Morning Jonas. The integrator who equips rehab clinics has a first site for a walker for people relearning to walk after a stroke or a spinal injury. It's a wheeled frame that lifts the patient from sitting to standing, with a pair of powered legs that move theirs while a therapist pushes. Today that takes three people. If the site goes well we'd make 60 a year.

Patients are 1.50 to 1.90 m tall and weigh up to 100 kg. They come across from a wheelchair with a therapist in front of them, so that side has to stay open. The lift needs 520 mm of travel with 1,000 N of patient in it, and a rating of 3,000 N. Either foot support must carry the whole patient. Walking is slow, about 0.3 m/s in 400 mm steps. It runs on 24 V from its own battery, 3.5 hours at an average of 130 W. The site's doors are 1,000 by 2,100 mm clear, and I want the machine under 120 kg. It mustn't tip on a 10° slope with a patient at any height. If the power dies, one therapist alone has to be able to sit the patient down. One therapist should also be able to set it up for the next patient in ten minutes. The integrator specifies the touch panel: VESA 75 holes, 24 V, RS-485.

Build cost has to stay under €18,000. We're a small metal shop with a sewing bench and two fitters. I can fund one production mould; everything else has to come off tools we have or can make ourselves.

The designer's answer:

**What the patient asks of the machine**

- Lift: 1,000 N of patient plus about 58 kg of moving frame and legs, some 1,570 N. The 3,000 N rating is nearly twice that.
- Hip: a 16 kg leg held out straight gives 16 × 9.81 × 0.35 = 55 N m. The machine's own shank and foot add (4.7 × 0.5 + 1.2 × 0.85) × 9.81 = 33 N m.
- Knee: the lower leg held out, with the machine's shank and foot, gives (6 × 0.27 + 4.7 × 0.1 + 1.2 × 0.45) × 9.81 = 26 N m. At push-off the knee bends about 41° in an eighth of a 2.7 s stride, or some 120°/s on average.
- Leg length: thigh and shank are each about a quarter of body height, 370 to 465 mm.

**Decisions**

1. **One column behind the patient.** An overhead frame also leaves the front open, but a 1.90 m patient, 14 mm of foot plate and sole, and 200 mm of hanger come to 2,114 mm, too high for the door. Two side columns would need two lifts in step. So one column stands on a U-shaped base of 50 mm steel tube, with 650 mm clear between its rails. The casters are 700 mm apart, and the battery sits low at the back.

2. **A screw that holds by itself.** A 20 × 5 ball screw would be driven back by 1,570 × 0.005 / 2π × 0.9 = 1.1 N m, so the patient would sink whenever its brake was opened. A Tr20 × 4 screw has a lead angle of 4° against a friction angle near 7°, and stays put. At 3,000 N it needs about 5.3 N m; the gearmotor gives 6 N m at 430 rpm, for 29 mm/s. With the nut at the top, 680 mm of screw is in compression and buckles at about 12.7 kN.

3. **Two rails take the overhang.** The patient's hips lie 650 mm ahead of the rails. With the moving frame that is about 950 N m, or 3 kN on each of four size 20 blocks, 160 mm apart in height. The column is a 3 mm S355 channel, 240 mm wide and, with its covers, 110 mm deep. Pleated bellows close its slot.

4. **One drive, used four times.** A 5:1 belt would need a 15 N m motor for 75 N m. A worm gear locks itself, so the legs could not fold in a power cut. I take a 100:1 strain wave gear on a flat frameless motor.
   - Hip: 1 N m × 100 × 0.75 = 75 N m at 150°/s, with a peak of 115 N m at 18.4 A from a 20 A driver.
   - Knee: the same gear and a faster winding, 48 N m at 180°/s, with a peak of 90 N m at lower speed.
   - The 1.3 N m brake holds 130 N m through the gear.
   - One crossed roller bearing, 50 × 80 × 13, carries each joint. A patient on a raised foot plate tilts it with 1,000 N × 96 mm = 96 N m.
   - The gear set is bought with a repeated peak rating above 115 N m.

5. **Ankles without motors.** The bought parts of one more drive weigh 1.4 kg. At the ankle they would add 1.4 × 9.81 × 0.775 = 10.6 N m to a hip that already works above its continuous rating, and two more drives would go against the price. A spring lifts the toes instead: 9 mm of preload at 7.5 N/mm on a 20 mm lever gives 1.35 N m.

6. **Links that slide and clamp.** Bars of 7075 slide in grooved link plates, and two M6 screws clamp each. Hip to knee is 370 to 490 mm, knee to ankle 345 to 515 mm. Each leg hangs on two 10 mm dowels 56 mm apart, which take the hip's peak as 115 / 0.056 = 2,050 N each.

7. **A sling carries, belts steady.** A chest harness that bore the weight would ride up. The patient sits in a webbing sling; at 25° of splay each end pulls 500 / cos 25° = 552 N. Chest and waist belts only keep the trunk upright.

8. **Foot plates bent from one sheet.** With the foot in the air, 1,000 N acts 60 mm from the plate's side wall. At the row of holes this gives just under 100 MPa in 6 mm 5052, which yields near 190.

9. **A way down without power.** A guarded switch puts a backup battery on all five brakes. The legs fold, the screw still holds, and a crank lowers the lift: from walking to seat height, 283 mm at 4 mm a turn is 71 turns.

**Making 60 a year**

- Frame: sawn tube and laser-cut plate, drilled in jigs, welded and powder coated. The jigs we can make ourselves.
- Links: milled from 7075 plate. One link plate has the stop holes for hip and knee, left and right, so all four are alike.
- Drive housings: turned; seats that open to one side are cut in one chucking, and the other side is trued to them.
- Link covers: the one production mould goes here. Thigh and shank covers share a 2.5 mm ABS shell with 1° of draft, and differ only in drilled holes. That makes 240 shots a year from one tool.
- Cushions: foam poured in moulds that we mill ourselves, under knitted covers.
- Belts, sling and cuffs: laser-cut webbing and padding, sewn in house; the cuffs' shells are bent from 5052 sheet.
- Bought: gears, bearings, motors, brakes, rails, screw, casters, battery, buckles and touch panel.

**Cables and hoses**

One 8 mm cable feeds each leg. It is clipped up the column's side wall, hangs in a free loop that follows the lift, and passes through the side block to the hip drum. A second cable goes on to the knee, and its coil under the thigh cover holds spare length for the longest thigh. The four joints and the lift each have a driver board, all five of one design. An air hose feeds each pumped shin pad.

**Building and servicing it**

1. Weld and coat the base, column and carriage; fit the casters.
2. Bolt the column down, then fit rails, screw, lift motor and carriage.
3. Fit and wire the cabinet. Close the column with its top, bellows and front covers.
4. Fit the side blocks with arms and handles. Build each drive on its link plate, join the legs on the bench and hang them on the side blocks.
5. Fit the backrest, harness and sling.
6. Zero the joints, and test stop, release and lift with a weighted dummy.

For service, a side pad unscrews from outside and lays the leg's bolts open. Link covers come off with four screws each, once the soft band round them is opened.

**Against the brief**

- Patients 1.50 to 1.90 m: not shown for leg length. The thigh's 370 to 490 mm covers the estimated 370 to 465 with nothing to spare at the short end, so thighs must be measured, and the thigh bar's slot changed if any fall outside. Waist width is missed at 100 kg: the side pads are just under 300 mm apart at their widest, and such a patient is well over that across and presses into the foam. The pads must become thinner; by how much is to be measured on heavy patients, who have to fit with some foam into the 450 mm between the bare pad plates at their widest, and on slim ones, whom the pads must still hold at the narrowest setting. The headrest is to be tested, as it may sit high for the shortest; its post must then slide lower.
- Lift: 520 mm met from buffer to buffer; the end switches act about 10 mm before each, so there they may only slow it. 3,000 N is to be tested: by calculation the motor has only some 13% of torque in hand. If the screw's friction uses that up, the gearmotor needs a higher ratio.
- Whole patient on one foot: to be tested on a complete leg; the foot plate holds by calculation.
- 0.3 m/s: to be tested. The knee averages 120°/s at push-off and peaks higher; its drive gives 180. A smooth bend within that eighth of a stride would peak near 120 × π / 2 = 190°/s, so the controller must spread it over longer, or the knee needs a faster winding.
- 3.5 hours at 130 W: met with a new battery; 455 Wh out of 512 Wh leaves little for ageing. Once it has lost 11% of its capacity it must be replaced.
- Doors, 1,000 by 2,100 mm: met. It is 830 mm wide at the widest setting, about 906 mm with the caster pedals swung out, and 1,959 mm high with lift and headrest fully up.
- Under 120 kg: to be weighed. The budget is 95 kg; adding up the assemblies gives nearer 109 kg.
- 10° slope: to be tested. Half the narrowest track, 315 mm, under a centre of mass about 980 mm high gives just under 18°.
- Open front: met, nothing crosses it; front casters swung inward narrow the 650 mm to about 490 mm between their pedals.
- VESA 75 panel: met, with holes 75 × 75 mm in the column, 24 V and RS-485.
- One therapist in a power cut: provided for, to be tested.
- Ten-minute change: to be tested. Levers set the width and backrest, but leg length needs a key on eight screws.
- €18,000: not costed; parts and shop hours must be priced before release. Common drives, unpowered ankles and the single mould serve it.
- 60 a year with two fitters: not shown; the hours are to be timed on the first machine.

Still open:

- A straight leg held level needs at least 88 N m at the hip, and about 105 with a 1.90 m patient, whose leg's weight acts further out. That is above the continuous 75, and for the tallest it leaves under a tenth to the 115 peak, before the thigh link's own weight. That weight must be added, and the time the winding stands such a torque worked out; the controller must keep to it, or the hip needs a stronger motor.
- With both links at their longest, or with the hip far back and the knee well bent, the heel can meet the column. Only the controller prevents it. Soft contact strips on the front covers, on the cabinet's front wall to either side of them and on the base's cross tube below, wired into the emergency stop, must halt the legs without it; their depth has to be worked out from the legs' stopping distance, and may push the column back. Neither they nor the new side pads and toe spring are drawn yet, and the machine can't be released without them.
- A 100 N side pull may move the ankle 10 mm, and about 22 mm at full length. This is an estimate, to be measured. If it lets the feet touch, the link plates need deeper flanges.
- The toe spring has little to spare under a heavy foot. A toe that drops can catch the floor in mid-swing, so a stronger spring is to be sized for the heaviest foot in its shoe; it will resist push-off more.
- The shin shells are bent from 6 mm sheet. In the thigh shells' 5 mm they would come close to yield at the knee's peak torque; 6 mm brings the bending stress down to about (5 / 6)² = 69% of that. This is to be tested.

design.py (build123d, millimetres) builds the pieces and their assembly, and ends with product, the parts list, where each made piece names the folder of its shop programs. Part 1 of 6:

FILE: design.py
"""Gait exoskeleton: two powered legs and a harness on a lifting column and a caster base."""
import math
from collections import namedtuple
from contextlib import contextmanager
from functools import cache

from build123d import *

# The hip axis stands over y = 0; the user faces -y, and the user's left is +x.

SIDES = {"left": 1, "right": -1}
POSE = {"left": (18, 18), "right": (15, 36)}
FIT, CLOSE, SLIP, BOND = 0.03, 0.01, 0.1, 0.04  # off the shaft: at a pilot, at one that centres the gear, at a loose register, at a bonded seat
EDGE_BREAK = 0.3  # on the cut edges of sheet and tube
PITCH = {3: 0.5, 4: 0.7, 5: 0.8, 6: 1, 8: 1.25, 10: 1.5, 12: 1.75, 14: 1, 16: 1.5, 22: 1.5}
CLEAR = {3: 3.4, 4: 4.5, 5: 5.5, 6: 6.6, 8: 9, 10: 11}
RIVET_NUT, RIVET_FOLD = {4: (6, 8.5), 5: (7, 10), 6: (9, 12)}, 1.5  # blind rivet nuts for thin tube: hole, length as set
CLINCH_HOLE = {4: 5.4, 5: 6.4}
CAP_HEAD, KEY = {3: 5.5, 4: 7, 5: 8.5, 6: 10, 8: 13, 10: 16}, {3: 2, 4: 2.5, 5: 3, 6: 4, 8: 5, 10: 6}
SINK_D = {4: 9, 5: 11.2}  # countersinks for ISO 10642
WEB_T, PAD_T, WEB_W, BUCKLE_GAP, BUCKLE_BAR, LAP = 2, 5, 38, 50, 4, 40  # belts and cuffs: webbing, padding, and the 38 mm buckle
SEAM_IN, SEAM_W, SEAM_DEPTH, BOX_STITCH = 6, 0.6, 0.3, (28, 28)  # a binding's seam lies this far from the edge
CLOTH_T = 1  # a cushion's stretch cover
OPENINGS = {"Head": (208, 96, 24, 0), "Back": (148, 318, 18, 0), "Arm": (60, 224, 8, 0), "Side": (110, 82, 26, -33)}  # in that cover's back: sides, corner, offset
# A bent strip: thickness, width, the flat that stays put, and (inner radius, angle, flat) for each bend ahead of it and behind it.
Band = namedtuple("Band", "t w base ahead behind")


def channel(t, w, across, leg, radius=None):
    """A U of these outside sizes, bent at that inner radius or at one thickness."""
    r = radius or t
    side = ((r, 90, leg - r - t),)
    return Band(t, w, across - 2 * (r + t), side, side)


def all_round(inset, base, corners):
    """The bends and flats once round a belt, whose outline corners (outer radius, angle, flat) give up to its far side; inset: to the band's inner face."""
    radii, angles, legs = [r - inset for r, _, _ in corners], [a for _, a, _ in corners], [f for _, _, f in corners]
    return list(zip(radii + radii[::-1], angles + angles[::-1], legs + legs[-2::-1] + [base]))


def ending(bends, flat):
    return *bends[:-1], (*bends[-1][:2], flat)


def loop(t, w, base, corners, seam, gap):
    """A band round that outline, with a gap at the seam: (flat, distance along it)."""
    whole, (k, along) = all_round(t, base, corners), seam
    return Band(t, w, base, ending(whole[:len(whole) - 1 - k], corners[k][2] - along - gap / 2), ending(whole[:k + 1], along - gap / 2))


def lapped(w, base, corners):
    """A padded band inside the webbing. Its ends overlap: one runs on under the other for a quarter turn and more."""
    whole, step = all_round(WEB_T + PAD_T, base, corners), PAD_T + 0.2
    side, front, turn = whole[0], whole[1], math.radians(whole[1][1])
    under = [(r - step, angle, flat) for r, angle, flat in whole[2:len(corners) + 1]]
    return Band(PAD_T, w, base, tuple(whole[:-2]), ((*side[:2], side[2] - step / math.sin(turn)), (*front[:2], front[2] + step / math.tan(turn)), *ending(under, LAP)))


def with_tail(band):
    """Webbing whose end ahead goes round the buckle's bar and a quarter turn back over itself: this tail sets the girth."""
    back = band.ahead[:-1 - 90 // band.ahead[-1][1]:-1]
    bends = [(BUCKLE_BAR / 2, -180), *((r + band.t + BUCKLE_BAR, -angle) for r, angle, _ in back)]
    return band._replace(ahead=(*band.ahead, *((*bend, flat) for bend, flat in zip(bends, [*(b[2] for b in back), LAP]))))


def cuff_shape(base, side, radius, slant):
    """The outline of a cuff's webbing: round the shell on the link's side, and with slanted corners on the far side."""
    corner = SHELL_R + SHELL_T + WEB_T
    return base, ((corner, 90, side), (radius, 45, slant), (radius, 45, base + 2 * (corner - radius) - math.sqrt(2) * slant))


# Base
TUBE, TUBE_WALL, TUBE_R = 50, 2, 4
RAIL_X, RAIL_FRONT, RAIL_LENGTH, RAIL_TOP = 350, -298, 1030, 185
CASTER_AT = (TUBE / 2, RAIL_LENGTH - TUBE / 2)
RAIL_PLUGS = (199, 292, 385)
COLUMN_Y = 670  # the column's back: its front lies just behind the heel of a 1.90 m user at toe-off
CROSS_LENGTH, CROSS_Y = 2 * RAIL_X - TUBE, (COLUMN_Y - 95, RAIL_FRONT + CASTER_AT[1])
CASTER_BOSS_D, COLUMN_BOSS_D, BOSS_LENGTH, BOSS_THREAD, WELD_PLAY = 24, 20, 50, 28, 0.5
BOSS_SPIGOT = 16  # a caster boss is welded into both walls of its rail, and dressed flush on top
COLUMN_BOLTS = ((-75, 75), (-75, -25, 25, 75))  # across, in the front and the rear member
CASTER_HEIGHT, WHEEL_D, TRAIL, TYRE_X, TYRE_W, RIM_D = RAIL_TOP - TUBE_WALL - BOSS_LENGTH, 100, 35, 20, 17, 80

# Column: x across, y up from its foot, z forward from its back
FOOT_T, FOOT_DEPTH, FOOT_WINDOW = 10, 170, (200, 62)
COLUMN_W, COLUMN_DEPTH, COLUMN_H, COLUMN_T, TOP_T = 240, 110, 1225, 3, 10
COLUMN = channel(COLUMN_T, COLUMN_H, COLUMN_W, COLUMN_DEPTH - 3)
FRONT_EDGE, FRONT_T = 41, 1.5
FRONT_COVER = Band(FRONT_T, COLUMN_H - TOP_T - 2, COLUMN_W / 2 - FRONT_EDGE - FRONT_T, ((FRONT_T, 90, 16),), ())
# Two pleated cloth bellows shut the slot between the front covers, one below the carriage and one above it
BELLOWS_T, BELLOWS_W, BELLOWS_DEPTH, PLEAT_PITCH = 0.5, 98, 13, 10
TRACK_W, TRACK_LEG, TRACK_T = 16, 10, 1  # their edges run in a channel behind each cover
BELLOWS_Z = COLUMN_DEPTH - FRONT_T - TRACK_W / 2
FRONT_SCREWS, FRONT_SCREW_Z = (-540, -180, 180, 540), COLUMN_DEPTH - 12
FRONT_MID = (COLUMN_H - TOP_T) / 2
TOP_SCREWS, CABLE_PORT, PORT_D = (20, 75), (130, 50), 24
TOP_POCKET, TOP_POCKET_AT = (70, 74, 10), (-63, 59)  # lightens the top plate from below
MOTOR_WINDOW, MOTOR_WINDOW_AT = (150, 150, 25), 110  # opens into the cabinet, for the lift motor's plugs
# Lift
LIFT_RANGE, SCREW_Z, SCREW_LEAD = (-330, 190), 61, 4  # from a wheelchair's seat to the longest legs standing
GUIDE_X, GUIDE_FROM, GUIDE_LENGTH, GUIDE_HOLES = 88, 415, 780, tuple(range(30, 751, 60))
Guide = namedtuple("Guide", "w h block_w block_l block_h grid thread depth")
GUIDE_20, GUIDE_15 = Guide(20, 17.5, 44, 77, 30, (32, 36), 5, 6), Guide(15, 15, 34, 61, 28, (26, 26), 4, 5)  # HGH20CA, HGH15CA
CARRIAGE_AT, CARRIAGE_W, CARRIAGE_H, CARRIAGE_T, BLOCK_PITCH = 875, 228, 240, 8, 160
CARRIAGE_Z = COLUMN_T + GUIDE_20.block_h
CHEEK_X, CHEEK_T, NUT_SHELF_DEPTH, NUT_SCREW_X = 34.5, 5, 46, 22
CHEEK_ROOT, CHEEK_WINDOW, CHEEK_HOLE = (20, 212), ((75, 72), (198, 51)), (258, 76)  # length and height at the plate; both ends, with their half heights; place and diameter
SHIELD_H, SHIELD_Z = 206, BELLOWS_Z + BELLOWS_DEPTH / 2
SHIELD = channel(2, 2 * CHEEK_X, SHIELD_H, BELLOWS_DEPTH)  # shuts the slot between the cheeks, and draws both bellows along
BELLOWS_ENDS = {"Lower": (0, CARRIAGE_AT - SHIELD_H / 2), "Upper": (CARRIAGE_AT + SHIELD_H / 2, COLUMN_H - TOP_T)}
SHELF_AT, SHELF_T, SHELF_DEPTH, SHELF_WAY = 285, 8, 86, (85, 60, 40)  # cable ways: across, forward, diameter
MOTOR_PILOT, MOTOR_CIRCLE, MOTOR_FLANGE = 50, 70, 62
SUPPORT_D, SUPPORT_H, WEB, SUPPORT_WAIST = 80, 110, (71, 80), (54, 22, 90)  # waist: diameter, from, to
THRUST_D, THRUST_T, JOURNAL, SLEEVE_H, RADIAL_D, RADIAL_T = 28, 9, 15, 10, 32, 9  # bearings 51102 and 6002
SCREW_SHOULDER = WEB[1] + THRUST_T + SLEEVE_H + RADIAL_T
RADIAL_RELIEF = 1  # under the 6002's outer ring, which floats in its bore: the 51102 alone carries the user
BUFFER_Z, BUFFER_H, SWITCH_X, SWITCH_AT = 35, 30, -48, (435, 1175)
PANEL_AT, VESA, PANEL_LEAD, TOP_STOP_AT = 1010, 75, 915, (72, 66)  # VESA 75
CRANK_D, CRANK_R, CRANK_BIT, CRANK_GRIP, CRANK_AT, CRANK_CLIPS, CRANK_RISE = 8, 100, 55, (16, 70), (30, 1140), (25, 75), 10  # lowers the lift by hand; kept on the column's back
STOP_HOLE, STOP_PANEL, STOP_ROOM, PANEL_NUT_T = 22.5, 4, 50, 5  # 22 mm control buttons, which clamp a panel of 1 to 6
# Each leg cable is clipped up a side wall of the column, hangs in a free loop to a clip on a cheek, and leaves by a gland in the shield
OUTLET_X, OUTLET_AT, OUTLET_D, CLIP_RISE = 18, -32, 16.5, 9
RISE_Z, FALL_Z, WALL_CLIPS, LOOP_TOP, LOOP_BOTTOM, LOOP_CLIP = 52, 102, (450, 730), 770, 575, (-80, 62)
# Cabinet
CABINET_Y, CABINET_W, CABINET_DEPTH, CABINET_H, TRAY_T, LID_T = COLUMN_Y + 5, 636, 190, 216, 2, 1.5
LIP = 24
TRAY = Band(TRAY_T, CABINET_W, CABINET_DEPTH - 2 * TRAY_T, (), ((TRAY_T, 90, CABINET_H - 4 * TRAY_T), (TRAY_T, 90, LIP - 2 * TRAY_T)))
CABINET_BACK, BACK_MID = channel(TRAY_T, CABINET_W, CABINET_H - TRAY_T, LIP), (CABINET_H + TRAY_T) / 2
LID = channel(LID_T, CABINET_DEPTH, CABINET_W + 1 + 2 * LID_T, CABINET_H)
NOTCH = COLUMN_W / 2 + 2
TRAY_SCREWS, TRAY_SCREW_Y = (-232, -140, 140, 232), 46
LIP_X, LIP_Y = (-295, -160, 160, 295), 81
LID_SCREWS = [(x, y) for x in LIP_X for y in (-LIP_Y, LIP_Y)]
ANGLE, ANGLE_T, ANGLE_AT, ANGLE_LENGTH, ANGLE_LEG, ANGLE_FRONT, ANGLE_SIDE = 25, 4, 82, 90, 16, (-33, 0, 33), (-17, 17)
STOP_AT = (-275, -30)
# In the cabinet, from the middle of its floor
BATTERY, BATTERY_AT, BATTERY_GAP = (160, 80, 190), (TRAY_SCREWS[-1], -8), 2
CLAMP_FOOT = TRAY_SCREW_Y - BATTERY_AT[1]
BATTERY_CLAMP = Band(TRAY_T, 100, 2 * (CLAMP_FOOT - BATTERY[1] / 2 - 2 * TRAY_T), ((TRAY_T, 90, BATTERY[2] + BATTERY_GAP - 3 * TRAY_T), (TRAY_T, -90, 22)), ())
GEAR_AT = {"Contactor": ((-185, -45), (48, 44, 62)), "Second contactor": ((-160, 5), (48, 44, 62)), "Precharge unit": ((-186, 46), (44, 28, 24)),
           "Safety relay": ((-265, -45), (45, 44, 98)), "Terminal block": ((-255, 5), (90, 40, 30))}
BACKUP_AT, BACKUP = (100, 50), (80, 60, 30)  # on the back wall
FUSE_X = 292
REAR_PORTS = {"Fuse holder": (FUSE_X, 150), "Charge fuse": (FUSE_X, 95), "Charge socket": (FUSE_X, 40), "Main switch": (185, 150), "Reset button": (-130, 170),
              "Release switch": (BACKUP_AT[0], 130)}
MAIN_BOARD, MAIN_HOLES, MAIN_AT, LIFT_BOARD_AT, BOARD_T, CLINCH_H = (110, 80), (100, 70), (-235, 115), (0, 115), 1.6, 10
MAIN_PLUGS = {"supply": (-36, -30), "leg bus": (-18, -30), "lift bus": (2, -30), "safety": (20, -30), "watchdog": (36, -30),
              "panel": (-25, 30), "upper switch": (0, 30), "lower switch": (20, 30), "release": (36, 30)}

# Pelvis frame and backrest
BEAM_LENGTH, BEAM_DEPTH, BEAM_H, BEAM_WALL, BEAM_Y, BEAM_CLIP = 570, 50, 120, 3, 268, (110, -45)
BEAM_Z = RAIL_TOP + FOOT_T + CARRIAGE_AT
CHEEK_LENGTH = COLUMN_Y - CARRIAGE_Z - CARRIAGE_T - BEAM_Y - BEAM_DEPTH
WIDTH_RANGE, WIDTH_RAIL_X, WIDTH_RAIL_LENGTH, WIDTH_RAIL_Z, WIDTH_HOLES = (-44, 26), 195, 160, (-30, 45), (-60, 0, 60)
WIDTH_BLOCK_X, LEVER_X, LEVER_Y, LEVER_STUD, NUT_STRIP = 205, 222, BEAM_Y + BEAM_DEPTH / 2, 20, (6, 12, 140)
SLIDE_T, SLIDE_R, SLIDE_X, SLIDE_W, SLIDE_TOP = 6, 10, 240, 116, 68
SLIDE_Y = BEAM_Y - GUIDE_15.block_h - SLIDE_T
SLIDE_PLATE = Band(SLIDE_T, SLIDE_W, SLIDE_TOP + BEAM_H / 2 - SLIDE_R, ((SLIDE_R, 90, 55),), ())
POST_W, POST_DEPTH, POST_WALL, POST_LENGTH, POST_Z = 80, 40, 2, 435, BEAM_Z - BEAM_H / 2
POST_Y = BEAM_Y - POST_DEPTH / 2
# The backrest slides fore and aft on two pairs of brackets, so that the hip axis lies 95 to 135 ahead of its pad
BACK_Y, BACK_RANGE, BACK_T, BACK_W, BACK_WAIST, BACK_H = 155, (-20, 20), 3, 370, 200, 395
BRACKET_R, BRACKET_Z, BRACKET_STUDS = 4, (1180, 1340), (-10, 10)
BRACKET = Band(BACK_T, 40, 20, ((BRACKET_R, 90, 125),), ())
BRACKET_X = POST_W / 2 + 0.2 - BRACKET_R - BRACKET.base / 2
BACK_PIN_Y, BACK_LEVER_Y, GUIDE_SLOT = POST_Y - 10, POST_Y + 10, 9
# The user sits in a padded sling, which a loop round each thigh keeps under the seat. It comes in three lengths, and hangs from a buckle on each side block
SLING_AT, SLING_TILT, SLING_SPLAY, SLING_DROP, SLING_W = (78, 1036), 6, 25, 250, 50
SLING_FLANK, SLING_R = (110, 15, 50), 48  # under each thigh: radius, slope and length; and the radius up from there
SLING_PAD_W, SLING_PAD_END = 100, 13
# An eye of webbing goes round the bar of each buckle's tongue. The sling's end lies between its two legs, and a box stitch goes through all three layers
EYE_LAP, EYE_STITCH, EYE_PINCH = 80, (68, 40), (8, 20)  # pinch: radius and angle at which the eye closes under the bar
SLING_PLATE, SLING_EYE, SLING_BAR = Band(3, 30, 44, ((6, SLING_SPLAY, 20),), ()), -10, 80  # the buckle's bolt-on plate, its eye, and the bar of its tongue
BOARD_PLATE_T, BACK_PAD, BACK_PAD_Z, BELT_SCREW_X = 3, (170, 340, 30, 30, 18), 1210, (-68, -50, 50, 68)  # pads: width, length, thickness, corner, edge
HEAD_PAD, HEAD_Z, HEAD_SCREWS = (294, 186, 95, 54, 40), 1636, [(x, z) for x in (-24, 24) for z in (-36, 4)]
HEAD_BOW, HEAD_CROWN, HEAD_BACK_R, HEAD_BOARD = (14, 7), (600, 200), 20, (232, 134, 32)  # how far sides and top bow out; the face's radii across and upright
BACK_WINDOW, BACK_WINDOWS = (50, 85, 15), (-105, 0, 105)  # lighten the board under the foam
HEAD_POST_W, HEAD_POST_T, HEAD_POST_FROM, HEAD_POST_LENGTH, HEAD_RANGE = 76, 8, 1295, 360, (-40, 40)
HEAD_PIN_Z, HEAD_LEVER_Z = 1355, 1405
# Harness: a padded band whose ends overlap, with webbing round it that is pulled through the buckle. Belts and cuffs are drawn at one girth
BELT_Z = {"Chest": 1242, "Waist": 1108}
BELT_SHAPE = {"Chest": (244, ((50, 90, 112), (110, 90, 124))), "Waist": (150, ((45, 90, 157), (70, 90, 100)))}
BELT_W, BUCKLE_ALONG = {"Chest": 110, "Waist": 144}, {"Chest": 30, "Waist": 34}
BELT = {k: lapped(BELT_W[k], *BELT_SHAPE[k]) for k in BELT_Z}
BELT_WEB = {k: with_tail(loop(WEB_T, WEB_W, *BELT_SHAPE[k], (1, BUCKLE_ALONG[k]), BUCKLE_GAP)) for k in BELT_Z}
# Each shoulder strap swivels under a clamp disc on the back plate, in either of two holes
SHOULDER, SHOULDER_AT, SHOULDER_CLAMP_D = Band(PAD_T, 72, 80, ((30, 90, 91), (130, 90, 54)), ()), (150, 1375), 30
SHOULDER_WORN = {"left": (2, 20), "right": (36, -12)}
SHOULDER_HOLES = [(x, 0) for _, x in SHOULDER_WORN.values()]
SHOULDER_PAD, SHOULDER_TIP = (58, 14, 6, 5, 18), 34  # width, thickness at the crown, the sides and the end seams, taper; the strap's bare tip
LOOP_LEG = ((WEB_T, 90, BUCKLE_BAR - WEB_T), (WEB_T, -90, 16))
BELT_LOOP, BELT_LOOP_AT = Band(WEB_T, WEB_W, WEB_W + 2, LOOP_LEG, LOOP_LEG), 50  # over the chest webbing and its tail, from the buckle
TAB = Band(WEB_T, 25, 114, ((WEB_T, 90, 18),), ())
TAB_AT = (BACK_Y - sum(r for r, _, _ in SHOULDER.ahead) - SHOULDER.ahead[0][2] - PAD_T + 2 * WEB_T + TAB.base / 2, 1283)

# Pelvis sides
HIP_Z, LEG_X, HANGER_T, HANGER_LENGTH = 905, 218, 14, 245
HANGER_STEP, HANGER_BACK, HANGER_NECK = 72, 6, 150  # the hanger tapers from its eye to its neck, and is thicker above the drum
BLOCK_X, BLOCK_Y, BLOCK_Z, BLOCK_W, BLOCK_H = 240, 16, 1067, 60, 124
BLOCK_LENGTH = SLIDE_Y - BLOCK_Y
BLOCK_REAR_SCREWS = [(x, z) for x in (16, 44) for z in (-40, 44)]
BLOCK_ARM_SCREWS = [(y, z) for y in (13, BLOCK_LENGTH - 24) for z in (-32, 36)]
GLAND_X, GLAND_Y, BLOCK_WALL = 32, (50, 158), 8
BLOCK_POCKETS = ((20, BLOCK_LENGTH - 34, 48), (80, BLOCK_LENGTH - 34, 55))  # from, to, depth
BLOCK_BAY = (BLOCK_LENGTH - BLOCK_WALL, 54, 2)  # the deep pocket goes on between the rear screws: to, width, off centre
SPACER_Z, SPACER_H, SPACER_Y, SPACER_GROOVE, STUDS = 1092, 64, (-32, 96), HANGER_BACK + 3, (-23, 0, 23)
SPACER_SCREWS = [(y, z) for y in (54, 82) for z in (-17, 17)]
SPACER_DOWELS, SPACER_DOWEL, DOWEL_PLAY = [(30, 0), (86, 0)], (10, 20), 0.05  # two dowels take the leg's torque; the seat on the side block is bare of paint
ARM_W, ARM_H, ARM_WALL, SIDE_WALL, ARM_Y, ARM_Z = 35, 135, 2, 1.5, -32, 982
ARM_X, ARM_LENGTH = BLOCK_X + BLOCK_W + ARM_W / 2, SLIDE_Y - 3 - ARM_Y
HANDLE_Z, RISER, RISER_LENGTH, ARM_PLATE_T = ARM_Z + ARM_H + ARM_W / 2, 15, 230, 2
ARM_PAD, ARM_PAD_AT = (86, 250, 22, 14, 7), (346, 92)
STEM_D, STEM_LENGTH, STEM_Y, SPIGOT, STEM_HOLES, HANDLE_SCREW = ARM_W - 2 * ARM_WALL - 0.4, 230, -150, 60, tuple(range(35, 196, 40)), 30
# Each stem slides in its arm tube. An index plunger locks it in one of its holes; pulled, the pin still runs in a keyway, whose ends stop the slide
INDEX_HOLE, INDEX_PIN, INDEX_STROKE, INDEX_AT, KEYWAY_DEPTH, PLUNGER_NUT = 6.2, 6, 6, STEM_HOLES[-2], 4, (17, 8)
HANDLE_RANGE = (INDEX_AT - STEM_HOLES[-1], INDEX_AT - STEM_HOLES[0])
HANDLE_D, HANDLE_WALL, HANDLE_R, HANDLE_FEED, HANDLE_RISE = 28, 1.5, 56, 70, 158
GRIP_D, GRIP_BORE, GRIP_LENGTH = 32, 27.2, 144
SIDE_PAD = ((-150, 26, 3), (-136, 50, 15), (-100, 70, 30), (-40, 78, 38), (40, 78, 38), (100, 70, 32), (136, 50, 18), (150, 26, 3))  # along, half width, half thickness
SIDE_PAD_Z, SIDE_PAD_SEAT, SIDE_PAD_WEDGE, SIDE_PAD_SLANT, PAD_PLATE, PAD_PLATE_AT = 1062, 30, 9, 25, (100, 116, 3), 22
PAD_SCREWS, STUD_HEAD_HOLE = (-48, 48), 16  # the side pad is unscrewed from outside, and then the leg's bolts lie open

# Legs: z outward from the link plate's inner face, x down the link
THIGH, THIGH_RANGE, SHANK, SHANK_RANGE, ANKLE_HEIGHT = 400, (-30, 90), 375, (-30, 140), 75
# Each range is its own joint's. The controller keeps the heel off the column: with the hip far back and the knee bent far, or with both links at their longest
HIP_RANGE, KNEE_RANGE, SEATED, TOE_UP, TOE_DOWN = (-20, 105), (0, 105), 86, 15, 25
DRUM_D, DRUM_END, COVER_FROM, COVER_W, COVER_TOP, COVER_LENGTH, COVER_WALL = 137, 119, 4, 73, 62, 285, 2.5
DRAFT, COVER_HOLE, KEY_HOLE, ENTRY_HOLE, WIRE_R = 1, 3.8, 7, 14.4, 59
ENTRY_SEAT, ENTRY_IN, ENTRY_OUT = 3.5, 5, 14  # a cable enters a drum by a strain relief bush; its plugs are on the driver board
HIP_ENTRY, KNEE_ENTRY = (102, 80), (180, 90)  # angle from the link, height
KNEE_OUTLET, STORE_X, STORE_Y = (15, 44), (100, 225), 25  # the knee cable slides through a grommet, and its spare length lies in a coil in the thigh cover
KNEE_PLUG, KNEE_LANE = (24, 12, 13), 20  # the knee's own supply is plugged in under the thigh cover
COVER_SCREW_X, COVER_SCREW_Z = (82, 212), 18
LINK_T, LINK_D, LINK_W, LINK_LENGTH, GROOVE, GROOVE_FROM = 10, 129, COVER_W - 2 * COVER_WALL - 1.2, 282, 2, 54
FLANGE_T, FLANGE_TOP, FLANGE_X, FLANGE_BORE = 4, 30, (25, 255), 114  # a flange along each edge, from beside the housing to the clamp, holds the leg in its plane
BAR_W, BAR_IN, EYE_D, EYE_STEP, BAR_SLOT = 40, -12, 110, 68, 12
CLAMP_SCREWS, TONGUE, TONGUE_H, SADDLE_T, SADDLE_FROM = (239, 273), (231, 281), 6, 8, 95
SADDLE_IN = BAR_IN - SADDLE_T
THIGH_BAR_W, BAR_FLANGE_H, BAR_FLANGE_END, BAR_PLAY = 52, 7.5, -20, 0.3  # the thigh bar's flanges run on both sides of the saddle, and on to its eye
# Hard stops, out of a finger's reach: sleeved dowels in the link plate run in a closed groove in the eye of the link above
STOP_R, STOP_PIN, STOP_SLEEVE, STOP_GROOVE = 46.5, (8, 16), (12, 1.5, 7.5), (13, -8.5)  # diameter, length; diameter, from, to; width, floor
STOP_ANGLES, STOP_SWING = {"hip": (15, 70), "knee": (-52.5,)}, {"hip": 92, "knee": 54.5}  # the dowels, from their link; half of the groove, 2 degrees past each end of the range
# Drive: strain wave gear size 25 at 100:1, crossed roller bearing RB5013, frameless motor 88 x 10
RATIO, CASE_D, CASE_FROM, CASE_SPLIT, MOTOR_END, END_PLATE_TOP = 100, 106, 8, 52, 87, 93
ROLLER_BORE, ROLLER_D, ROLLER_END, SEAL_BORE, SEAL_D, HUB_FROM, HUB_END, PILOT_D = 50, 80, 21, 55, 68, -2, 25, 20
SPLINE_D, SPLINE_FROM, SPLINE_END, FLEX_BOSS = 85, 47, 57, HUB_END + 4
FOOT_BOLTS, TIE_BOLTS, SPLINE_BOLTS = (6, 94, 30), (6, 97, 0), (8, 75, 22.5)  # count, circle, first angle
FLEX_BOLTS, OUTPUT_BOLTS, OUTPUT_DOWEL, BRAKE_BOLTS, BOARD_BOLTS = (8, 30, 0), (8, 40, 22.5), (1, 40, 0), (3, 49, 60), (4, 92, 45)
LEAD_SLOT, LEAD_Y = (26, 7), -36
STATOR_D, STACK, WINDING, ROTOR_BORE, ROTOR_D = 88, (71.5, 81.5), 3, 30, 56
FRONT_BEARING, REAR_BEARING, BEARING_T, WAVE_T = (17, 26, 62.5), (15, 24, 85), 5, 0.6  # 6803, 6802: bore, outside, place
SHAFT_FROM, SHAFT_END, SHAFT_BORE, WAVE_BORE, WAVE_END, BRAKE_BORE, FLAT, SET_SCREW_Z = 40, 103, 7, 14, 56.5, 12, 1, 44
BRAKE_D, BRAKE_END, RELEASE_Z, BOARD_Z, BOARD_D, BOARD_FLAT = 56, 107, 102, 112, 104, 46
DRIVER_PLUGS = {"supply in": (-BOARD_FLAT, -9), "bus in": (-BOARD_FLAT, 10), "bus out": (BOARD_FLAT, 10),
                "motor": (0, BOARD_FLAT), "hall": (-17, BOARD_FLAT), "brake": (16, BOARD_FLAT)}
ROD_D, ROD_SEAT, ROD_FROM, ROD_END, MAGNET_D, MAGNET_T = 6, 5, 14, BOARD_Z - 2.2, 4, 2
ORING, ORING_DEPTH, ORING_WIDTH = 1.5, 1.15, 2.05
# Ankle, inside
HEAD_W, HEAD_TOP, ROOF, CAP_T, CAP_SCREWS, PIN_D, BUSH_D, STIRRUP_Z, STIRRUP_T = 60, -58, -13, 14, (-48, -26), 14, 16, BAR_IN, 12
SPRING_D, SPRING_WIRE, SPRING_Y, SPRING_SEATS, SPRING_FREE, SPRING_COILS, CHANNEL_W = 13.5, 2, 20, (-47, 6), 62, 14, 16
CROWN_R, CROWN_FALL, CROWN_SPAN, CROWN_FILLET = 6, 60, (8, 26.5), 3  # the spring's end rocks on the stirrup's crowned shoulder
PEG_Y, PEG_TIP, PEG_W, PEG_TAPER, PEG_T = 21.5, -3, 6, 1, 5  # a peg in the spring's bore keeps it on the crown
ANKLE_HUB_D, ANKLE_HUB_W, BUSH_LENGTH, BUSH_FLANGE = 22, 28, 12, 1  # a wide hub on two bushes takes the roll of the one-sided foot plate
FORK_BOSS_D, FORK_HALF, FORK_EDGE, PIN_END_D, CAP_DOWEL = 36, 21, 1.5, 12, (6, 12)
ROOM_HALF, HUB_ROOM_HALF = (w / 2 + BUSH_FLANGE + 0.1 for w in (STIRRUP_T, ANKLE_HUB_W))
ANKLE_STOP_R, ANKLE_STOP_LENGTH, STIRRUP_SCREWS = 21, 22, [(51, y) for y in (-52, -24, 4)]
# Feet and cuffs
FOOT_W, HEEL, TOE, SOLE_T, PLATE_T = 126, 80, -180, 8, 6  # one foot plate bears the whole user
FOOT_PLATE = channel(PLATE_T, HEEL - TOE, FOOT_W, 42, 9)
FOOT_X = LEG_X + STIRRUP_Z - STIRRUP_T / 2 - FOOT_W / 2
FOOT_TABS, STRAP_Y, STRAP_Z = ((-146, -112), (-95, 42)), {"instep": -78, "toe": -129, "heel": 28}, 26
STRAP_T, STRAP_W, STRAP_END, STRAP_SLOPE, STRAP_RISE, RATCHET_BASE = 2.5, 26, 11, 35, {"toe": 21, "instep": 34, "heel": 21}, 3
# A cuff's webbing goes round the outside of its shell, between shell and saddle; every screw is sunk under the padding
THIGH_CUFF_AT, SHIN_CUFF_AT, SHELL_SCREWS = 240, 142, [(x, y) for x in (-12, 12) for y in (-31, 31)]
SHELL_T, SHELL_R, SHELL_W, SPACER_D, SPACER_LENGTH = 5, 40, 86, 10, 5
SHIN_SHELL_T = 6  # it takes the knee's peak torque; its outside is that of a shell of SHELL_T, and its screws are sunk deeper
WEB_CLAMP, CUFF_STUDS, THIGH_STUDS_AT, SHIN_STUDS_AT = (14, 74, 3), ((0, -30), (0, 30)), -40, 12
THIGH_CUFF, SHIN_CUFF = (101, 42, 48, 60), (58, 60, 30, 23)  # base, side, far radius, slant
THIGH_SHELL, SHIN_SHELL = Band(SHELL_T, SHELL_W, THIGH_CUFF[0], ((SHELL_R, 90, 20),), ()), Band(SHIN_SHELL_T, SHELL_W, SHIN_CUFF[0], (), ((SHELL_R + SHELL_T - SHIN_SHELL_T, 90, SHIN_CUFF[1]),))
SHIN_VENTS = [(x, y) for x in range(25, 53, 9) for y in (-20, 0, 20)]
THIGH_WEB = with_tail(loop(WEB_T, WEB_W, *cuff_shape(*THIGH_CUFF), (1, THIGH_CUFF[3] / 2), BUCKLE_GAP))
THIGH_STITCH = (1, THIGH_CUFF[1] / 2)  # flat, and distance along it
THIGH_PAD = lapped(96, *cuff_shape(THIGH_CUFF[0] - SHELL_T, THIGH_CUFF[1] - SHELL_T, *THIGH_CUFF[2:]))
# The sling's leg loops; each has a tab, sewn through a flank of the sling and the eye's leg under it
LEG_LOOP_SHAPE, LEG_LOOP_AT, LEG_PAD_W = cuff_shape(58, 62, 30, 56), SLING_FLANK[2] - WEB_W / 2, 56
LEG_LOOP = with_tail(loop(WEB_T, WEB_W, *LEG_LOOP_SHAPE, (1, LEG_LOOP_SHAPE[1][1][2] / 2), BUCKLE_GAP))
LEG_PAD = Band(PAD_T, LEG_PAD_W, LEG_LOOP.base, *[((LEG_LOOP.ahead[0][0] - PAD_T, 90, flat),) for flat in (60, 20)])
LEG_TAB = Band(WEB_T, WEB_W, (SLING_W + SLING_PAD_W) / 2, ((WEB_T, 104, WEB_W),), ())
SHIN_SHAPE = cuff_shape(*SHIN_CUFF)
SHIN_LOOP = loop(WEB_T, WEB_W, *SHIN_SHAPE, (2, SHIN_SHAPE[1][2][2] / 2), BUCKLE_GAP)
SHIN_WEB, SHIN_TAB, SHIN_TAB_W = with_tail(SHIN_LOOP)._replace(behind=()), Band(WEB_T, WEB_W, 2 * SHIN_STUDS_AT, SHIN_LOOP.behind[1:], ()), 76
SHIN_PAD_HALF = ((0, 60, 9), (45, 60, 9), (90, 60, 6), (104, 57, 3.6), (112, 50, 1.8), (116, 40, 0.5))  # along, half width, half thickness, inside the bound rim
SHIN_PAD = (*[(-x, *rest) for x, *rest in SHIN_PAD_HALF[:0:-1]], *SHIN_PAD_HALF)
SHIN_PAD_R, SHIN_PAD_RIM, SHIN_PAD_AHEAD = 74, 4, 55.4  # it wraps the shin at this radius, and presses on the front of the shell
SHIN_PAD_WORN = {"left": (74, -94, 6), "right": (150, -103, -6)}
SHIN_NECK_D, SHIN_NECK_AT, SHIN_TUBE = 8, (80, 44, 11), 8  # along, angle round the shin, height; how far the bladder's tube stands out
LINK_BAND = loop(SPACER_LENGTH - WEB_T, 78, COVER_W - 12, ((9, 90, COVER_TOP - SADDLE_IN - 12), (9, 90, COVER_W - 12)), (1, 30), 1)
TEE_AT, TEE_LENGTH, HOSE_LENGTH, BULB_D, BULB_LENGTH = (94, 56, 0), 32, 122, 42, 74  # down the link, forward, outward
TEE_HEX, TEE_COLLAR, TEE_TILT, TEE_TAIL, HOSE_D = 19, 7, 30, (-8, 17), 6  # its tail for the pump: outward, down
PULL_RING, VALVE_EYE = (25, 2), 11  # the relief valve's ring: diameter, wire; the height of its hole
BAND_BUCKLE, BAND_BUCKLE_Z = (24, 78, 14), {"left": 23, "right": 47}


# Sketches and features that the pieces share
LOW = (Align.CENTER, Align.CENTER, Align.MIN)
CUT = Mode.SUBTRACT


def face(normal, at):
    """The face square to an axis at that coordinate, looking along normal; its points are given in the two other axes."""
    k, sign = "xyz".index(normal[1]), 1 if normal[0] == "+" else -1
    spot = lambda u, v: [u, v][:k] + [at] + [u, v][k:]
    return lambda points: [Plane(spot(*p), z_dir=[sign * (i == k) for i in range(3)]).location for p in points]


def circle_of(count, circle, first):
    return [(circle / 2 * math.cos(a), circle / 2 * math.sin(a)) for a in (math.radians(first + 360 * k / count) for k in range(count))]


def grid(width, length, x=0, y=0):
    return [(x + i * width / 2, y + j * length / 2) for i in (-1, 1) for j in (-1, 1)]


def block(xs, ys, zs, mode=Mode.ADD):
    with Locations((min(xs), min(ys), min(zs))):
        Box(abs(xs[1] - xs[0]), abs(ys[1] - ys[0]), abs(zs[1] - zs[0]), align=Align.MIN, mode=mode)


def disc(d, z0, z1, mode=Mode.ADD, at=((0, 0),)):
    with Locations(*[(x, y, z0) for x, y in at]):
        Cylinder(d / 2, z1 - z0, align=LOW, mode=mode)


def drill(places, d, depth):
    with Locations(*[p * Pos(0, 0, -depth) for p in places]):
        Cylinder(d / 2, depth + 0.5, align=LOW, mode=CUT)


def tap(places, d, depth):
    """Blind threads: the core hole goes on for two pitches."""
    drill(places, d, depth)
    drill(places, d - PITCH[d], depth + 2 * PITCH[d])


def counterbore(places, d, depth, sink):
    drill(places, CLEAR[d], depth)
    drill(places, {3: 6.5, 5: 10, 8: 15}[d], sink)


def countersink(places, d, depth, below=0):
    """below: how far the head lies under the face."""
    with Locations(*places):
        CounterSinkHole(CLEAR[d] / 2, SINK_D[d] / 2 + below, depth, 90)


def cornered(points, plane=Plane.XY):
    """A polygon; a corner (x, y, radius) is rounded."""
    with BuildSketch() as s:
        with BuildLine():
            Polyline(*[p[:2] for p in points], close=True)
        make_face()
        for x, y, radius in (p for p in points if len(p) == 3):
            fillet(s.vertices().sort_by_distance((x, y, 0))[0], radius)
    return plane * s.sketch


def chamfered(points):
    """The corners (radius, z) of a turned outline; a corner (radius, z, size) is chamfered."""
    out = []
    for before, p, after in zip(points[-1:] + points, points, points[1:] + points[:1]):
        toward = lambda q: tuple(a + (b - a) * p[2] / math.dist(p[:2], q[:2]) for a, b in zip(p[:2], q[:2]))
        out += [toward(before), toward(after)] if len(p) == 3 else [p]
    return out


def half_section(points):
    return cornered(chamfered(points), Plane.XZ)


def rounded(w, h, r, plane=Plane.XY):
    return cornered([(-w / 2, -h / 2, r), (w / 2, -h / 2, r), (w / 2, h / 2, r), (-w / 2, h / 2, r)], plane)


def mirrored(half):
    """The corners of an outline that is symmetric about x = 0."""
    return [*half, *[(-x, *rest) for x, *rest in half[::-1]]]


def slot(x0, x1, w, plane=Plane.XY):
    with BuildSketch() as s:
        with Locations(((x0 + x1) / 2, 0)):
            SlotOverall(x1 - x0, w)
    return plane * s.sketch


def box_section(w, h, wall, r):
    with BuildSketch() as s:
        RectangleRounded(w, h, r)
        offset(amount=-wall, mode=CUT) if r > wall else Rectangle(w - 2 * wall, h - 2 * wall, mode=CUT)
    return s.sketch


def level(z, x=0, y=0):
    return Plane((x, y, z))


def bent(t, radius, angle):
    pivot = radius + t if angle > 0 else -radius
    return Pos(0, 0, pivot) * Rot(0, -angle, 0) * Pos(0, 0, -pivot)


def flats(band):
    """A band from end to end: the frame at the start of each flat, the flats' lengths, and the bends between them."""
    legs = [*(b[2] for b in band.behind[::-1]), band.base, *(b[2] for b in band.ahead)]
    bends = [b[:2] for b in (*band.behind[::-1], *band.ahead)]
    frames = [Location()]
    for leg, bend in zip(legs, bends):
        frames.append(frames[-1] * Pos(leg, 0, 0) * bent(band.t, *bend))
    home = Pos(-band.base / 2, 0, 0) * frames[len(band.behind)].inverse()
    return [home * f for f in frames], legs, bends


def on_flat(band, k, along, y=0):
    """A place on the outside of a band's flat, with z pointing away from it."""
    return flats(band)[0][k] * Pos(along, y, 0) * Rot(180, 0, 0)


def band_edge(band):
    """The band seen on its edge, in the XZ plane."""
    frames, legs, bends = flats(band)
    spot = lambda frame, z: ((p := (frame * Pos(0, 0, z)).position).X, p.Z)
    ends = [f * Pos(leg, 0, 0) for f, leg in zip(frames, legs)]
    with BuildSketch(Plane.XZ) as s:
        with BuildLine():
            for z in (0, band.t):
                for start, end in zip(frames, ends):
                    Line(spot(start, z), spot(end, z))
                for end, start, (radius, angle) in zip(ends, frames[1:], bends):
                    ThreePointArc(spot(end, z), spot(end * bent(band.t, radius, angle / 2), z), spot(start, z))
            for tip in (frames[0], ends[-1]):
                Line(spot(tip, 0), spot(tip, band.t))
        make_face()
    return s.sketch


def strip(part, band, corner=0):
    """Extrudes a band to its width, and rounds the corners of both ends."""
    extrude(band_edge(band), band.w / 2, both=True)
    frames, legs, _ = flats(band)
    tips = [f * Pos(x, y, band.t / 2) for f, x in ((frames[0], 0), (frames[-1], legs[-1])) for y in (-band.w / 2, band.w / 2)]
    if corner:
        fillet([min(part.edges(), key=lambda e: (e.center() - tip.position).length) for tip in tips], corner)


def top_edges(part):
    return part.faces().sort_by(Axis.Z)[-1].edges()


def make_deburred(part, sheet=0):
    """With the edges broken that the saw leaves at a tube's ends, or the laser round a sheet of that thickness. Small holes stay as cut."""
    with BuildPart() as p:
        add(part)
        cuts = [f for f in p.faces() if 2 * f.area < sheet * sum(e.length for e in f.edges())] if sheet else p.faces().filter_by(Axis.Z)
        edges = [e for f in cuts for e in f.edges() if not math.isclose(e.length, sheet, abs_tol=0.001)]
        chamfer([e for e in edges if not e.is_closed or e.radius > STOP_HOLE / 2 + 1], EDGE_BREAK)
    return p.part


# Base
def make_base_rail():
    with BuildPart() as p:
        extrude(box_section(TUBE, TUBE, TUBE_WALL, TUBE_R), RAIL_LENGTH)
        drill(face("+y", TUBE / 2)([(0, z) for z in CASTER_AT]), CASTER_BOSS_D + WELD_PLAY, TUBE_WALL + 1)
        drill(face("-y", -TUBE / 2)([(0, z) for z in CASTER_AT]), BOSS_SPIGOT + WELD_PLAY, TUBE_WALL + 1)
        drill(face("-y", -TUBE / 2)([(0, z) for z in RAIL_PLUGS]), 8, TUBE_WALL + 1)
    return p.part


def make_cross_member(k):
    with BuildPart() as p:
        extrude(box_section(TUBE, TUBE, TUBE_WALL, TUBE_R), CROSS_LENGTH / 2, both=True)
        drill(face("-y", -TUBE / 2)([(0, z) for z in COLUMN_BOLTS[k]]), COLUMN_BOSS_D + WELD_PLAY, TUBE_WALL + 1)
        drill(face("+y", TUBE / 2)([(0, z) for z in COLUMN_BOLTS[k]]), CLEAR[10], TUBE_WALL + 1)
        if k:
            drill(face("+y", TUBE / 2)([(CABINET_Y + TRAY_SCREW_Y - CROSS_Y[k], z) for z in TRAY_SCREWS]), RIVET_NUT[4][0], TUBE_WALL + 1)
    return p.part


COLUMN_BOSS = [(0, 0), (COLUMN_BOSS_D / 2, 0, 0.5), (COLUMN_BOSS_D / 2, BOSS_LENGTH, 0.5), (0, BOSS_LENGTH)]
CASTER_BOSS = [(0, -TUBE_WALL), (BOSS_SPIGOT / 2, -TUBE_WALL, 0.3), (BOSS_SPIGOT / 2, 0), (CASTER_BOSS_D / 2, 0, 0.5), (CASTER_BOSS_D / 2, BOSS_LENGTH, 0.5), (0, BOSS_LENGTH)]


def make_boss(outline, thread):
    with BuildPart() as p:
        revolve(half_section(outline), Axis.Z)
        tap(face("+z", BOSS_LENGTH)([(0, 0)]), thread, BOSS_THREAD)
    return p.part


# Column
def make_column_foot():
    half = COLUMN_W / 2 + 1.5
    with BuildPart() as p:
        extrude(cornered(mirrored([(90, COLUMN_DEPTH - FOOT_DEPTH, 12), (half, -8, 12), (half, COLUMN_DEPTH, 2)])), FOOT_T, dir=(0, 0, 1))
        extrude(rounded(*FOOT_WINDOW, 12, level(0, y=COLUMN_DEPTH / 2 - 7)), FOOT_T, mode=CUT)
        drill(face("+z", FOOT_T)([(x, COLUMN_Y - y) for xs, y in zip(COLUMN_BOLTS, CROSS_Y) for x in xs]), CLEAR[10], FOOT_T)
    return p.part


def column_sides(points):
    return face("+x", COLUMN_W / 2)(points) + face("-x", -COLUMN_W / 2)(points)


GUIDE_SCREWS = [(x, GUIDE_FROM + y) for x in (-GUIDE_X, GUIDE_X) for y in GUIDE_HOLES]
SWITCH_SCREWS = [(SWITCH_X, y + k) for y in SWITCH_AT for k in (-11, 11)]
FRONT_HOLES = [(FRONT_MID + y, FRONT_SCREW_Z) for y in FRONT_SCREWS]
TOP_HOLES = column_sides([(COLUMN_H - TOP_T / 2, z) for z in TOP_SCREWS]) + face("-z", 0)([(x, COLUMN_H - TOP_T / 2) for x in (-GUIDE_X, GUIDE_X)])
ANGLE_HOLES = [(ANGLE_AT - FOOT_T + y, COLUMN_Y - CABINET_Y + CABINET_DEPTH / 2 - TRAY_T - ANGLE_LEG) for y in ANGLE_SIDE]


def make_column():
    with BuildPart() as p:
        extrude(band_edge(COLUMN), COLUMN_H, dir=(0, 1, 0))
        drill(face("-z", 0)(GUIDE_SCREWS), CLEAR[6], COLUMN_T)
        drill(face("-z", 0)(SWITCH_SCREWS + grid(VESA, VESA, y=PANEL_AT)), CLEAR[4], COLUMN_T)
        drill(face("-z", 0)([(0, PANEL_LEAD)]), 12, COLUMN_T)
        drill(column_sides(FRONT_HOLES), 3, COLUMN_T)
        drill(column_sides(ANGLE_HOLES) + TOP_HOLES, CLEAR[4], COLUMN_T)
        drill(column_sides([CABLE_PORT]), PORT_D, COLUMN_T)
        extrude(rounded(*MOTOR_WINDOW, level(0, y=MOTOR_WINDOW_AT)), COLUMN_T, mode=CUT)
    return p.part


def make_motor_shelf():
    half = COLUMN_W / 2 - COLUMN_T - 0.3
    with BuildPart() as p:
        extrude(cornered(mirrored([(half, COLUMN_T, 5), (half, SHELF_DEPTH, 3), (MOTOR_FLANGE / 2, SCREW_Z + MOTOR_FLANGE / 2)])), SHELF_T, dir=(0, 0, 1))
        drill(face("+z", SHELF_T)([(0, SCREW_Z)]), MOTOR_PILOT + 0.3, SHELF_T)
        drill(face("+z", SHELF_T)([(x, SCREW_Z + y) for x, y in circle_of(4, MOTOR_CIRCLE, 45)]), 6, SHELF_T)
        drill(face("+z", SHELF_T)([(s * SHELF_WAY[0], SHELF_WAY[1]) for s in (-1, 1)]), SHELF_WAY[2], SHELF_T)
    return p.part

def make_column_top():
    half = COLUMN_W / 2 - COLUMN_T - 0.1
    with BuildPart() as p:
        extrude(cornered(mirrored([(half, COLUMN_T, 4), (half, COLUMN_DEPTH, 2)])), TOP_T, dir=(0, 0, 1))
        drill(face("+z", TOP_T)([(0, SCREW_Z)]), 16, TOP_T)
        drill(face("+z", TOP_T)([(0, BUFFER_Z)]), 6, TOP_T)
        drill(face("+z", TOP_T)([TOP_STOP_AT]), STOP_HOLE, TOP_T)
        drill(face("-z", 0)([TOP_STOP_AT]), STOP_ROOM, TOP_T - STOP_PANEL)
        extrude(rounded(*TOP_POCKET, level(0, *TOP_POCKET_AT)), TOP_T - STOP_PANEL, mode=CUT)
        for normal, x in (("+x", half), ("-x", -half)):
            tap(face(normal, x)([(y, TOP_T / 2) for y in TOP_SCREWS]), 4, 11)
        tap(face("-y", COLUMN_T)([(x, TOP_T / 2) for x in (-GUIDE_X, GUIDE_X)]), 4, 11)  # holds the back wall against the pull of the rails
    return p.part


def make_front_cover():
    with BuildPart() as p:
        strip(p, FRONT_COVER, 2)
        drill([on_flat(FRONT_COVER, -1, COLUMN_DEPTH - FRONT_SCREW_Z - 2 * FRONT_T, y) for y in FRONT_SCREWS], 4, FRONT_T)
    return p.part


TRACK = mirrored([(TRACK_W / 2, 0), (TRACK_W / 2, TRACK_LEG), (TRACK_W / 2 - TRACK_T, TRACK_LEG), (TRACK_W / 2 - TRACK_T, TRACK_T)])


def make_bellows_track():
    with BuildPart() as p:
        extrude(cornered(TRACK), FRONT_COVER.w / 2, both=True)
    return p.part


def bellows(kind):
    """Cloth folded to and fro up z, at a radius of one thickness, with a flat fold at each end."""
    (start, end), t = BELLOWS_ENDS[kind], BELLOWS_T
    count = 2 * round((end - start) / PLEAT_PITCH)
    rise, across = (end - start - 4 * t) / count, BELLOWS_DEPTH - 4 * t
    leg = math.sqrt(rise ** 2 + across ** 2 - (3 * t) ** 2)
    slope = math.degrees(math.atan2(rise, across) - math.atan2(3 * t, leg))
    folds = [(t, (180 - 2 * slope) * (-1) ** k, leg) for k in range(1, count)]
    return Band(t, BELLOWS_W, across, ((t, 180 - slope, leg), *folds, (t, 180 - slope, across)), ())


def make_bellows(kind):
    return make_band(bellows(kind), 0)


OUTLETS = face("-z", 0)([(OUTLET_AT, y) for y in (-OUTLET_X, OUTLET_X)])


def make_shield():
    with BuildPart() as p:
        strip(p, SHIELD)
        drill(OUTLETS, OUTLET_D, SHIELD.t)
    return p.part


# The lift screw's fixed end: a thrust bearing on each side of the web, a ball bearing above, the coupling below
RADIAL_FLOOR = SCREW_SHOULDER - RADIAL_T - RADIAL_RELIEF
SUPPORT = [(20, -4, 0.5), (MOTOR_PILOT / 2, -4, 0.5), (MOTOR_PILOT / 2, 0), (SUPPORT_D / 2, 0, 0.5), (SUPPORT_D / 2, SUPPORT_WAIST[1]),
           *[(SUPPORT_WAIST[0] / 2, z) for z in SUPPORT_WAIST[1:]], (SUPPORT_D / 2, SUPPORT_WAIST[2]), (SUPPORT_D / 2, SUPPORT_H, 1), (RADIAL_D / 2, SUPPORT_H, 0.5),
           (RADIAL_D / 2, RADIAL_FLOOR), (THRUST_D / 2 + 0.05, RADIAL_FLOOR, 0.5), (THRUST_D / 2 + 0.05, WEB[1]), (9, WEB[1]), (9, WEB[0]),
           (THRUST_D / 2 + 0.05, WEB[0]), (THRUST_D / 2 + 0.05, WEB[0] - 3, 0.5), (20, WEB[0] - 3)]
SLEEVE = [(JOURNAL / 2 + 0.02, 0, 0.3), (12, 0, 0.5), (12, 4), (10, 6), (10, SLEEVE_H, 0.3), (JOURNAL / 2 + 0.02, SLEEVE_H, 0.3)]


def make_screw_housing():
    with BuildPart() as p:
        revolve(half_section(SUPPORT), Axis.Z)
        block((-SUPPORT_D, SUPPORT_D), (-SUPPORT_D, -MOTOR_FLANGE / 2), (0, SUPPORT_H), CUT)  # a flat for the bellows to pass
        tap(face("-z", 0)(circle_of(4, MOTOR_CIRCLE, 45)), 5, 12)
        tap(face("+z", SUPPORT_H)([(0, SCREW_Z - BUFFER_Z)]), 6, 13)
        drill(face("-y", -SUPPORT_D / 2)([(0, 13), (0, 40)]), 12, SUPPORT_D / 2)  # for the coupling's clamp screws
    return p.part


def make_thrust_sleeve():
    with BuildPart() as p:
        revolve(half_section(SLEEVE), Axis.Z)
    return p.part


# Cabinet. The tray's x runs to the rear from the middle of its flat, and its y to the user's right; the back's x runs up.
def tray_top(points, z=TRAY_T):
    return face("+z", z)([(y - TRAY_T, -x) for x, y in points])


def back_wall(points):
    return face("-z", 0)([(z - BACK_MID, -x) for x, z in points])


def lug_screws(at, size):
    return [(at[0] + s * (size[0] / 2 + 6), at[1]) for s in (-1, 1)]


TRAY_STUDS = [at for gear in GEAR_AT.values() for at in lug_screws(*gear)] + [(BATTERY_AT[0], BATTERY_AT[1] - CLAMP_FOOT)]
CLINCHES = grid(*MAIN_HOLES, *MAIN_AT) + [(LIFT_BOARD_AT[0] + x, LIFT_BOARD_AT[1] + z) for x, z in circle_of(*BOARD_BOLTS)]
TRAY_FRONT_SCREWS = face("-x", -CABINET_DEPTH / 2 - TRAY_T)([(s * (COLUMN_W / 2 + ANGLE_LEG), ANGLE_AT + z) for s in (-1, 1) for z in ANGLE_FRONT])


def make_cabinet_tray():
    with BuildPart() as p:
        strip(p, TRAY)
        block((-CABINET_DEPTH, COLUMN_Y - COLUMN_DEPTH + FOOT_DEPTH - CABINET_Y), (-NOTCH, NOTCH), (0, CABINET_H), CUT)
        drill(tray_top([(x, TRAY_SCREW_Y) for x in TRAY_SCREWS] + [(x, LIP_Y) for x in LIP_X]), CLEAR[5], TRAY_T)
        drill(tray_top(TRAY_STUDS), 4, TRAY_T)
        drill(tray_top([(x, -LIP_Y) for x in LIP_X], CABINET_H), CLINCH_HOLE[4], TRAY_T)
        drill(TRAY_FRONT_SCREWS, 5, TRAY_T)
    return p.part


def make_cabinet_back():
    with BuildPart() as p:
        strip(p, CABINET_BACK, 2)
        drill([on_flat(CABINET_BACK, k, along, x) for k, along in ((0, LIP + LIP_Y - CABINET_DEPTH / 2), (2, CABINET_DEPTH / 2 - LIP_Y - 2 * TRAY_T)) for x in LIP_X], CLINCH_HOLE[4], TRAY_T)
        drill(back_wall(CLINCHES), 4.2, TRAY_T)
        drill(back_wall(lug_screws(BACKUP_AT, BACKUP)), 4, TRAY_T)
        drill(back_wall(REAR_PORTS.values()), STOP_HOLE, TRAY_T)
    return p.part


def make_cabinet_lid():
    with BuildPart() as p:
        strip(p, LID, 2)
        block((-NOTCH, NOTCH), (CABINET_Y - COLUMN_Y - 2, CABINET_DEPTH), (0, LID_T), CUT)
        drill(face("-z", 0)(LID_SCREWS), 5, LID_T)
        drill(face("-z", 0)([(STOP_AT[0], -STOP_AT[1])]), STOP_HOLE, LID_T)
    return p.part


def make_cabinet_angle():
    with BuildPart() as p:
        extrude(cornered([(0, 0), (ANGLE, 0), (ANGLE, ANGLE_T), (ANGLE_T, ANGLE_T), (ANGLE_T, ANGLE), (0, ANGLE)]), ANGLE_LENGTH / 2, both=True)
        drill(face("-y", 0)([(ANGLE_LEG, z) for z in ANGLE_FRONT]), 4, ANGLE_T)
        drill(face("-x", 0)([(ANGLE_LEG, z) for z in ANGLE_SIDE]), 5, ANGLE_T)
    return p.part


def make_battery_clamp():
    return make_band(BATTERY_CLAMP, 4, [(0, 0)], CLEAR[5])


def make_main_board():
    with BuildPart() as p:
        extrude(rounded(*MAIN_BOARD, 3), BOARD_T)
        drill(face("+z", BOARD_T)(grid(*MAIN_HOLES)), 3.2, BOARD_T)
    return p.part


def make_driver_board():
    with BuildPart() as p:
        disc(BOARD_D, 0, BOARD_T)
        block((-BOARD_FLAT, BOARD_FLAT), (-BOARD_FLAT, BOARD_FLAT), (0, BOARD_T), Mode.INTERSECT)
        drill(face("+z", BOARD_T)(circle_of(*BOARD_BOLTS)), 3.2, BOARD_T)
    return p.part


# Carriage and pelvis frame
BLOCK_SCREWS = [at for x, y in grid(2 * GUIDE_X, BLOCK_PITCH) for at in grid(*GUIDE_20.grid, x, y)]


def make_carriage_plate():
    with BuildPart() as p:
        extrude(cornered([(s * x, s * y, r) for s in (1, -1) for x, y, r in ((-CARRIAGE_W / 2, -CARRIAGE_H / 2, 6), (CARRIAGE_W / 2, -CARRIAGE_H / 2, 6),
                          (CARRIAGE_W / 2, -45, 6), (60, -45, 12), (60, 45, 12), (CARRIAGE_W / 2, 45, 6))]), CARRIAGE_T, dir=(0, 0, 1))
        drill(face("+z", CARRIAGE_T)(BLOCK_SCREWS), 6, CARRIAGE_T)
        drill(face("+z", CARRIAGE_T)([(0, -55), (0, 55)]), 56, CARRIAGE_T)
    return p.part


def make_cheek():
    (root, height), nose = CHEEK_ROOT, BEAM_H / 2 - TUBE_R
    with BuildPart() as p:
        extrude(cornered([(0, -height / 2), (root, -height / 2, 30), (CHEEK_LENGTH, -nose), (CHEEK_LENGTH, nose), (root, height / 2, 30), (0, height / 2)]), CHEEK_T / 2, both=True)
        extrude(cornered([(x, s * y, 25) for s in (-1, 1) for x, y in CHEEK_WINDOW[::-s]]), CHEEK_T, both=True, mode=CUT)
        drill(face("+z", CHEEK_T / 2)([(CHEEK_HOLE[0], 0)]), CHEEK_HOLE[1], CHEEK_T)
    return p.part


NUT_Y = SCREW_Z - CARRIAGE_Z - CARRIAGE_T


def make_nut_shelf():
    with BuildPart() as p:
        extrude(cornered(mirrored([(CHEEK_X, 0), (CHEEK_X, NUT_SHELF_DEPTH, 3)])), CARRIAGE_T, dir=(0, 0, 1))
        drill(face("+z", CARRIAGE_T)([(0, NUT_Y)]), 28, CARRIAGE_T)
        drill(face("+z", CARRIAGE_T)([(-NUT_SCREW_X, NUT_Y), (NUT_SCREW_X, NUT_Y)]), 7, CARRIAGE_T)
    return p.part


def make_pelvis_beam():
    with BuildPart() as p:
        extrude(box_section(BEAM_DEPTH, BEAM_H, BEAM_WALL, TUBE_R), BEAM_LENGTH / 2, both=True)
        drill(face("-x", -BEAM_DEPTH / 2)([(y, s * WIDTH_RAIL_X + z) for s in (-1, 1) for y in WIDTH_RAIL_Z for z in WIDTH_HOLES]), CLEAR[4], BEAM_WALL + 1)
        drill(face("-y", -BEAM_H / 2)([(0, -LEVER_X), (0, LEVER_X)]), RIVET_NUT[6][0], BEAM_WALL + 1)
    return p.part


def make_nut_strip():
    """Takes a rail's screws. It is held behind the beam's wall by hand, through the open end, until the first screw is in."""
    with BuildPart() as p:
        Box(*NUT_STRIP)
        drill(face("-x", -NUT_STRIP[0] / 2)([(0, z) for z in WIDTH_HOLES]), 4, NUT_STRIP[0])
    return p.part


def post_sides(y, out=0):
    """Places on the sides of the back post, one for each bracket."""
    return [at for z in BRACKET_Z for sign, s in (("+", 1), ("-", -1)) for at in face(sign + "x", s * (POST_W / 2 + out))([(y - POST_Y, z - POST_Z)])]


POST_NUTS = {d: post_sides(y) + face("+y", POST_DEPTH / 2)([(0, z - POST_Z)]) for d, y, z in ((5, BACK_PIN_Y, HEAD_PIN_Z), (6, BACK_LEVER_Y, HEAD_LEVER_Z))}


def make_back_post():
    with BuildPart() as p:
        extrude(box_section(POST_W, POST_DEPTH, POST_WALL, TUBE_R), POST_LENGTH)
        for d, places in POST_NUTS.items():
            drill(places, RIVET_NUT[d][0], POST_WALL + 1)
    return p.part


def make_back_bracket():
    """Lies on a side of the back post. In its slot run a guide screw's head and a clamp lever's stud, which stop it at its ends."""
    ends = BACK_PIN_Y + BACK_RANGE[0] - CAP_HEAD[5] / 2 - BACK_Y - BACK_T, BACK_LEVER_Y + BACK_RANGE[1] + 3 - BACK_Y - BACK_T
    with BuildPart() as p:
        strip(p, BRACKET, 6)
        extrude(slot(*ends, GUIDE_SLOT, Plane((0, 0, 0), x_dir=(0, 0, 1), z_dir=(1, 0, 0))), POST_W, mode=CUT)
        drill(face("+z", BACK_T)([(0, z) for z in BRACKET_STUDS]), CLEAR[4], BACK_T)
    return p.part


BACK_STUDS = [(s * BRACKET_X, z + dz) for z in BRACKET_Z for s in SIDES.values() for dz in BRACKET_STUDS]
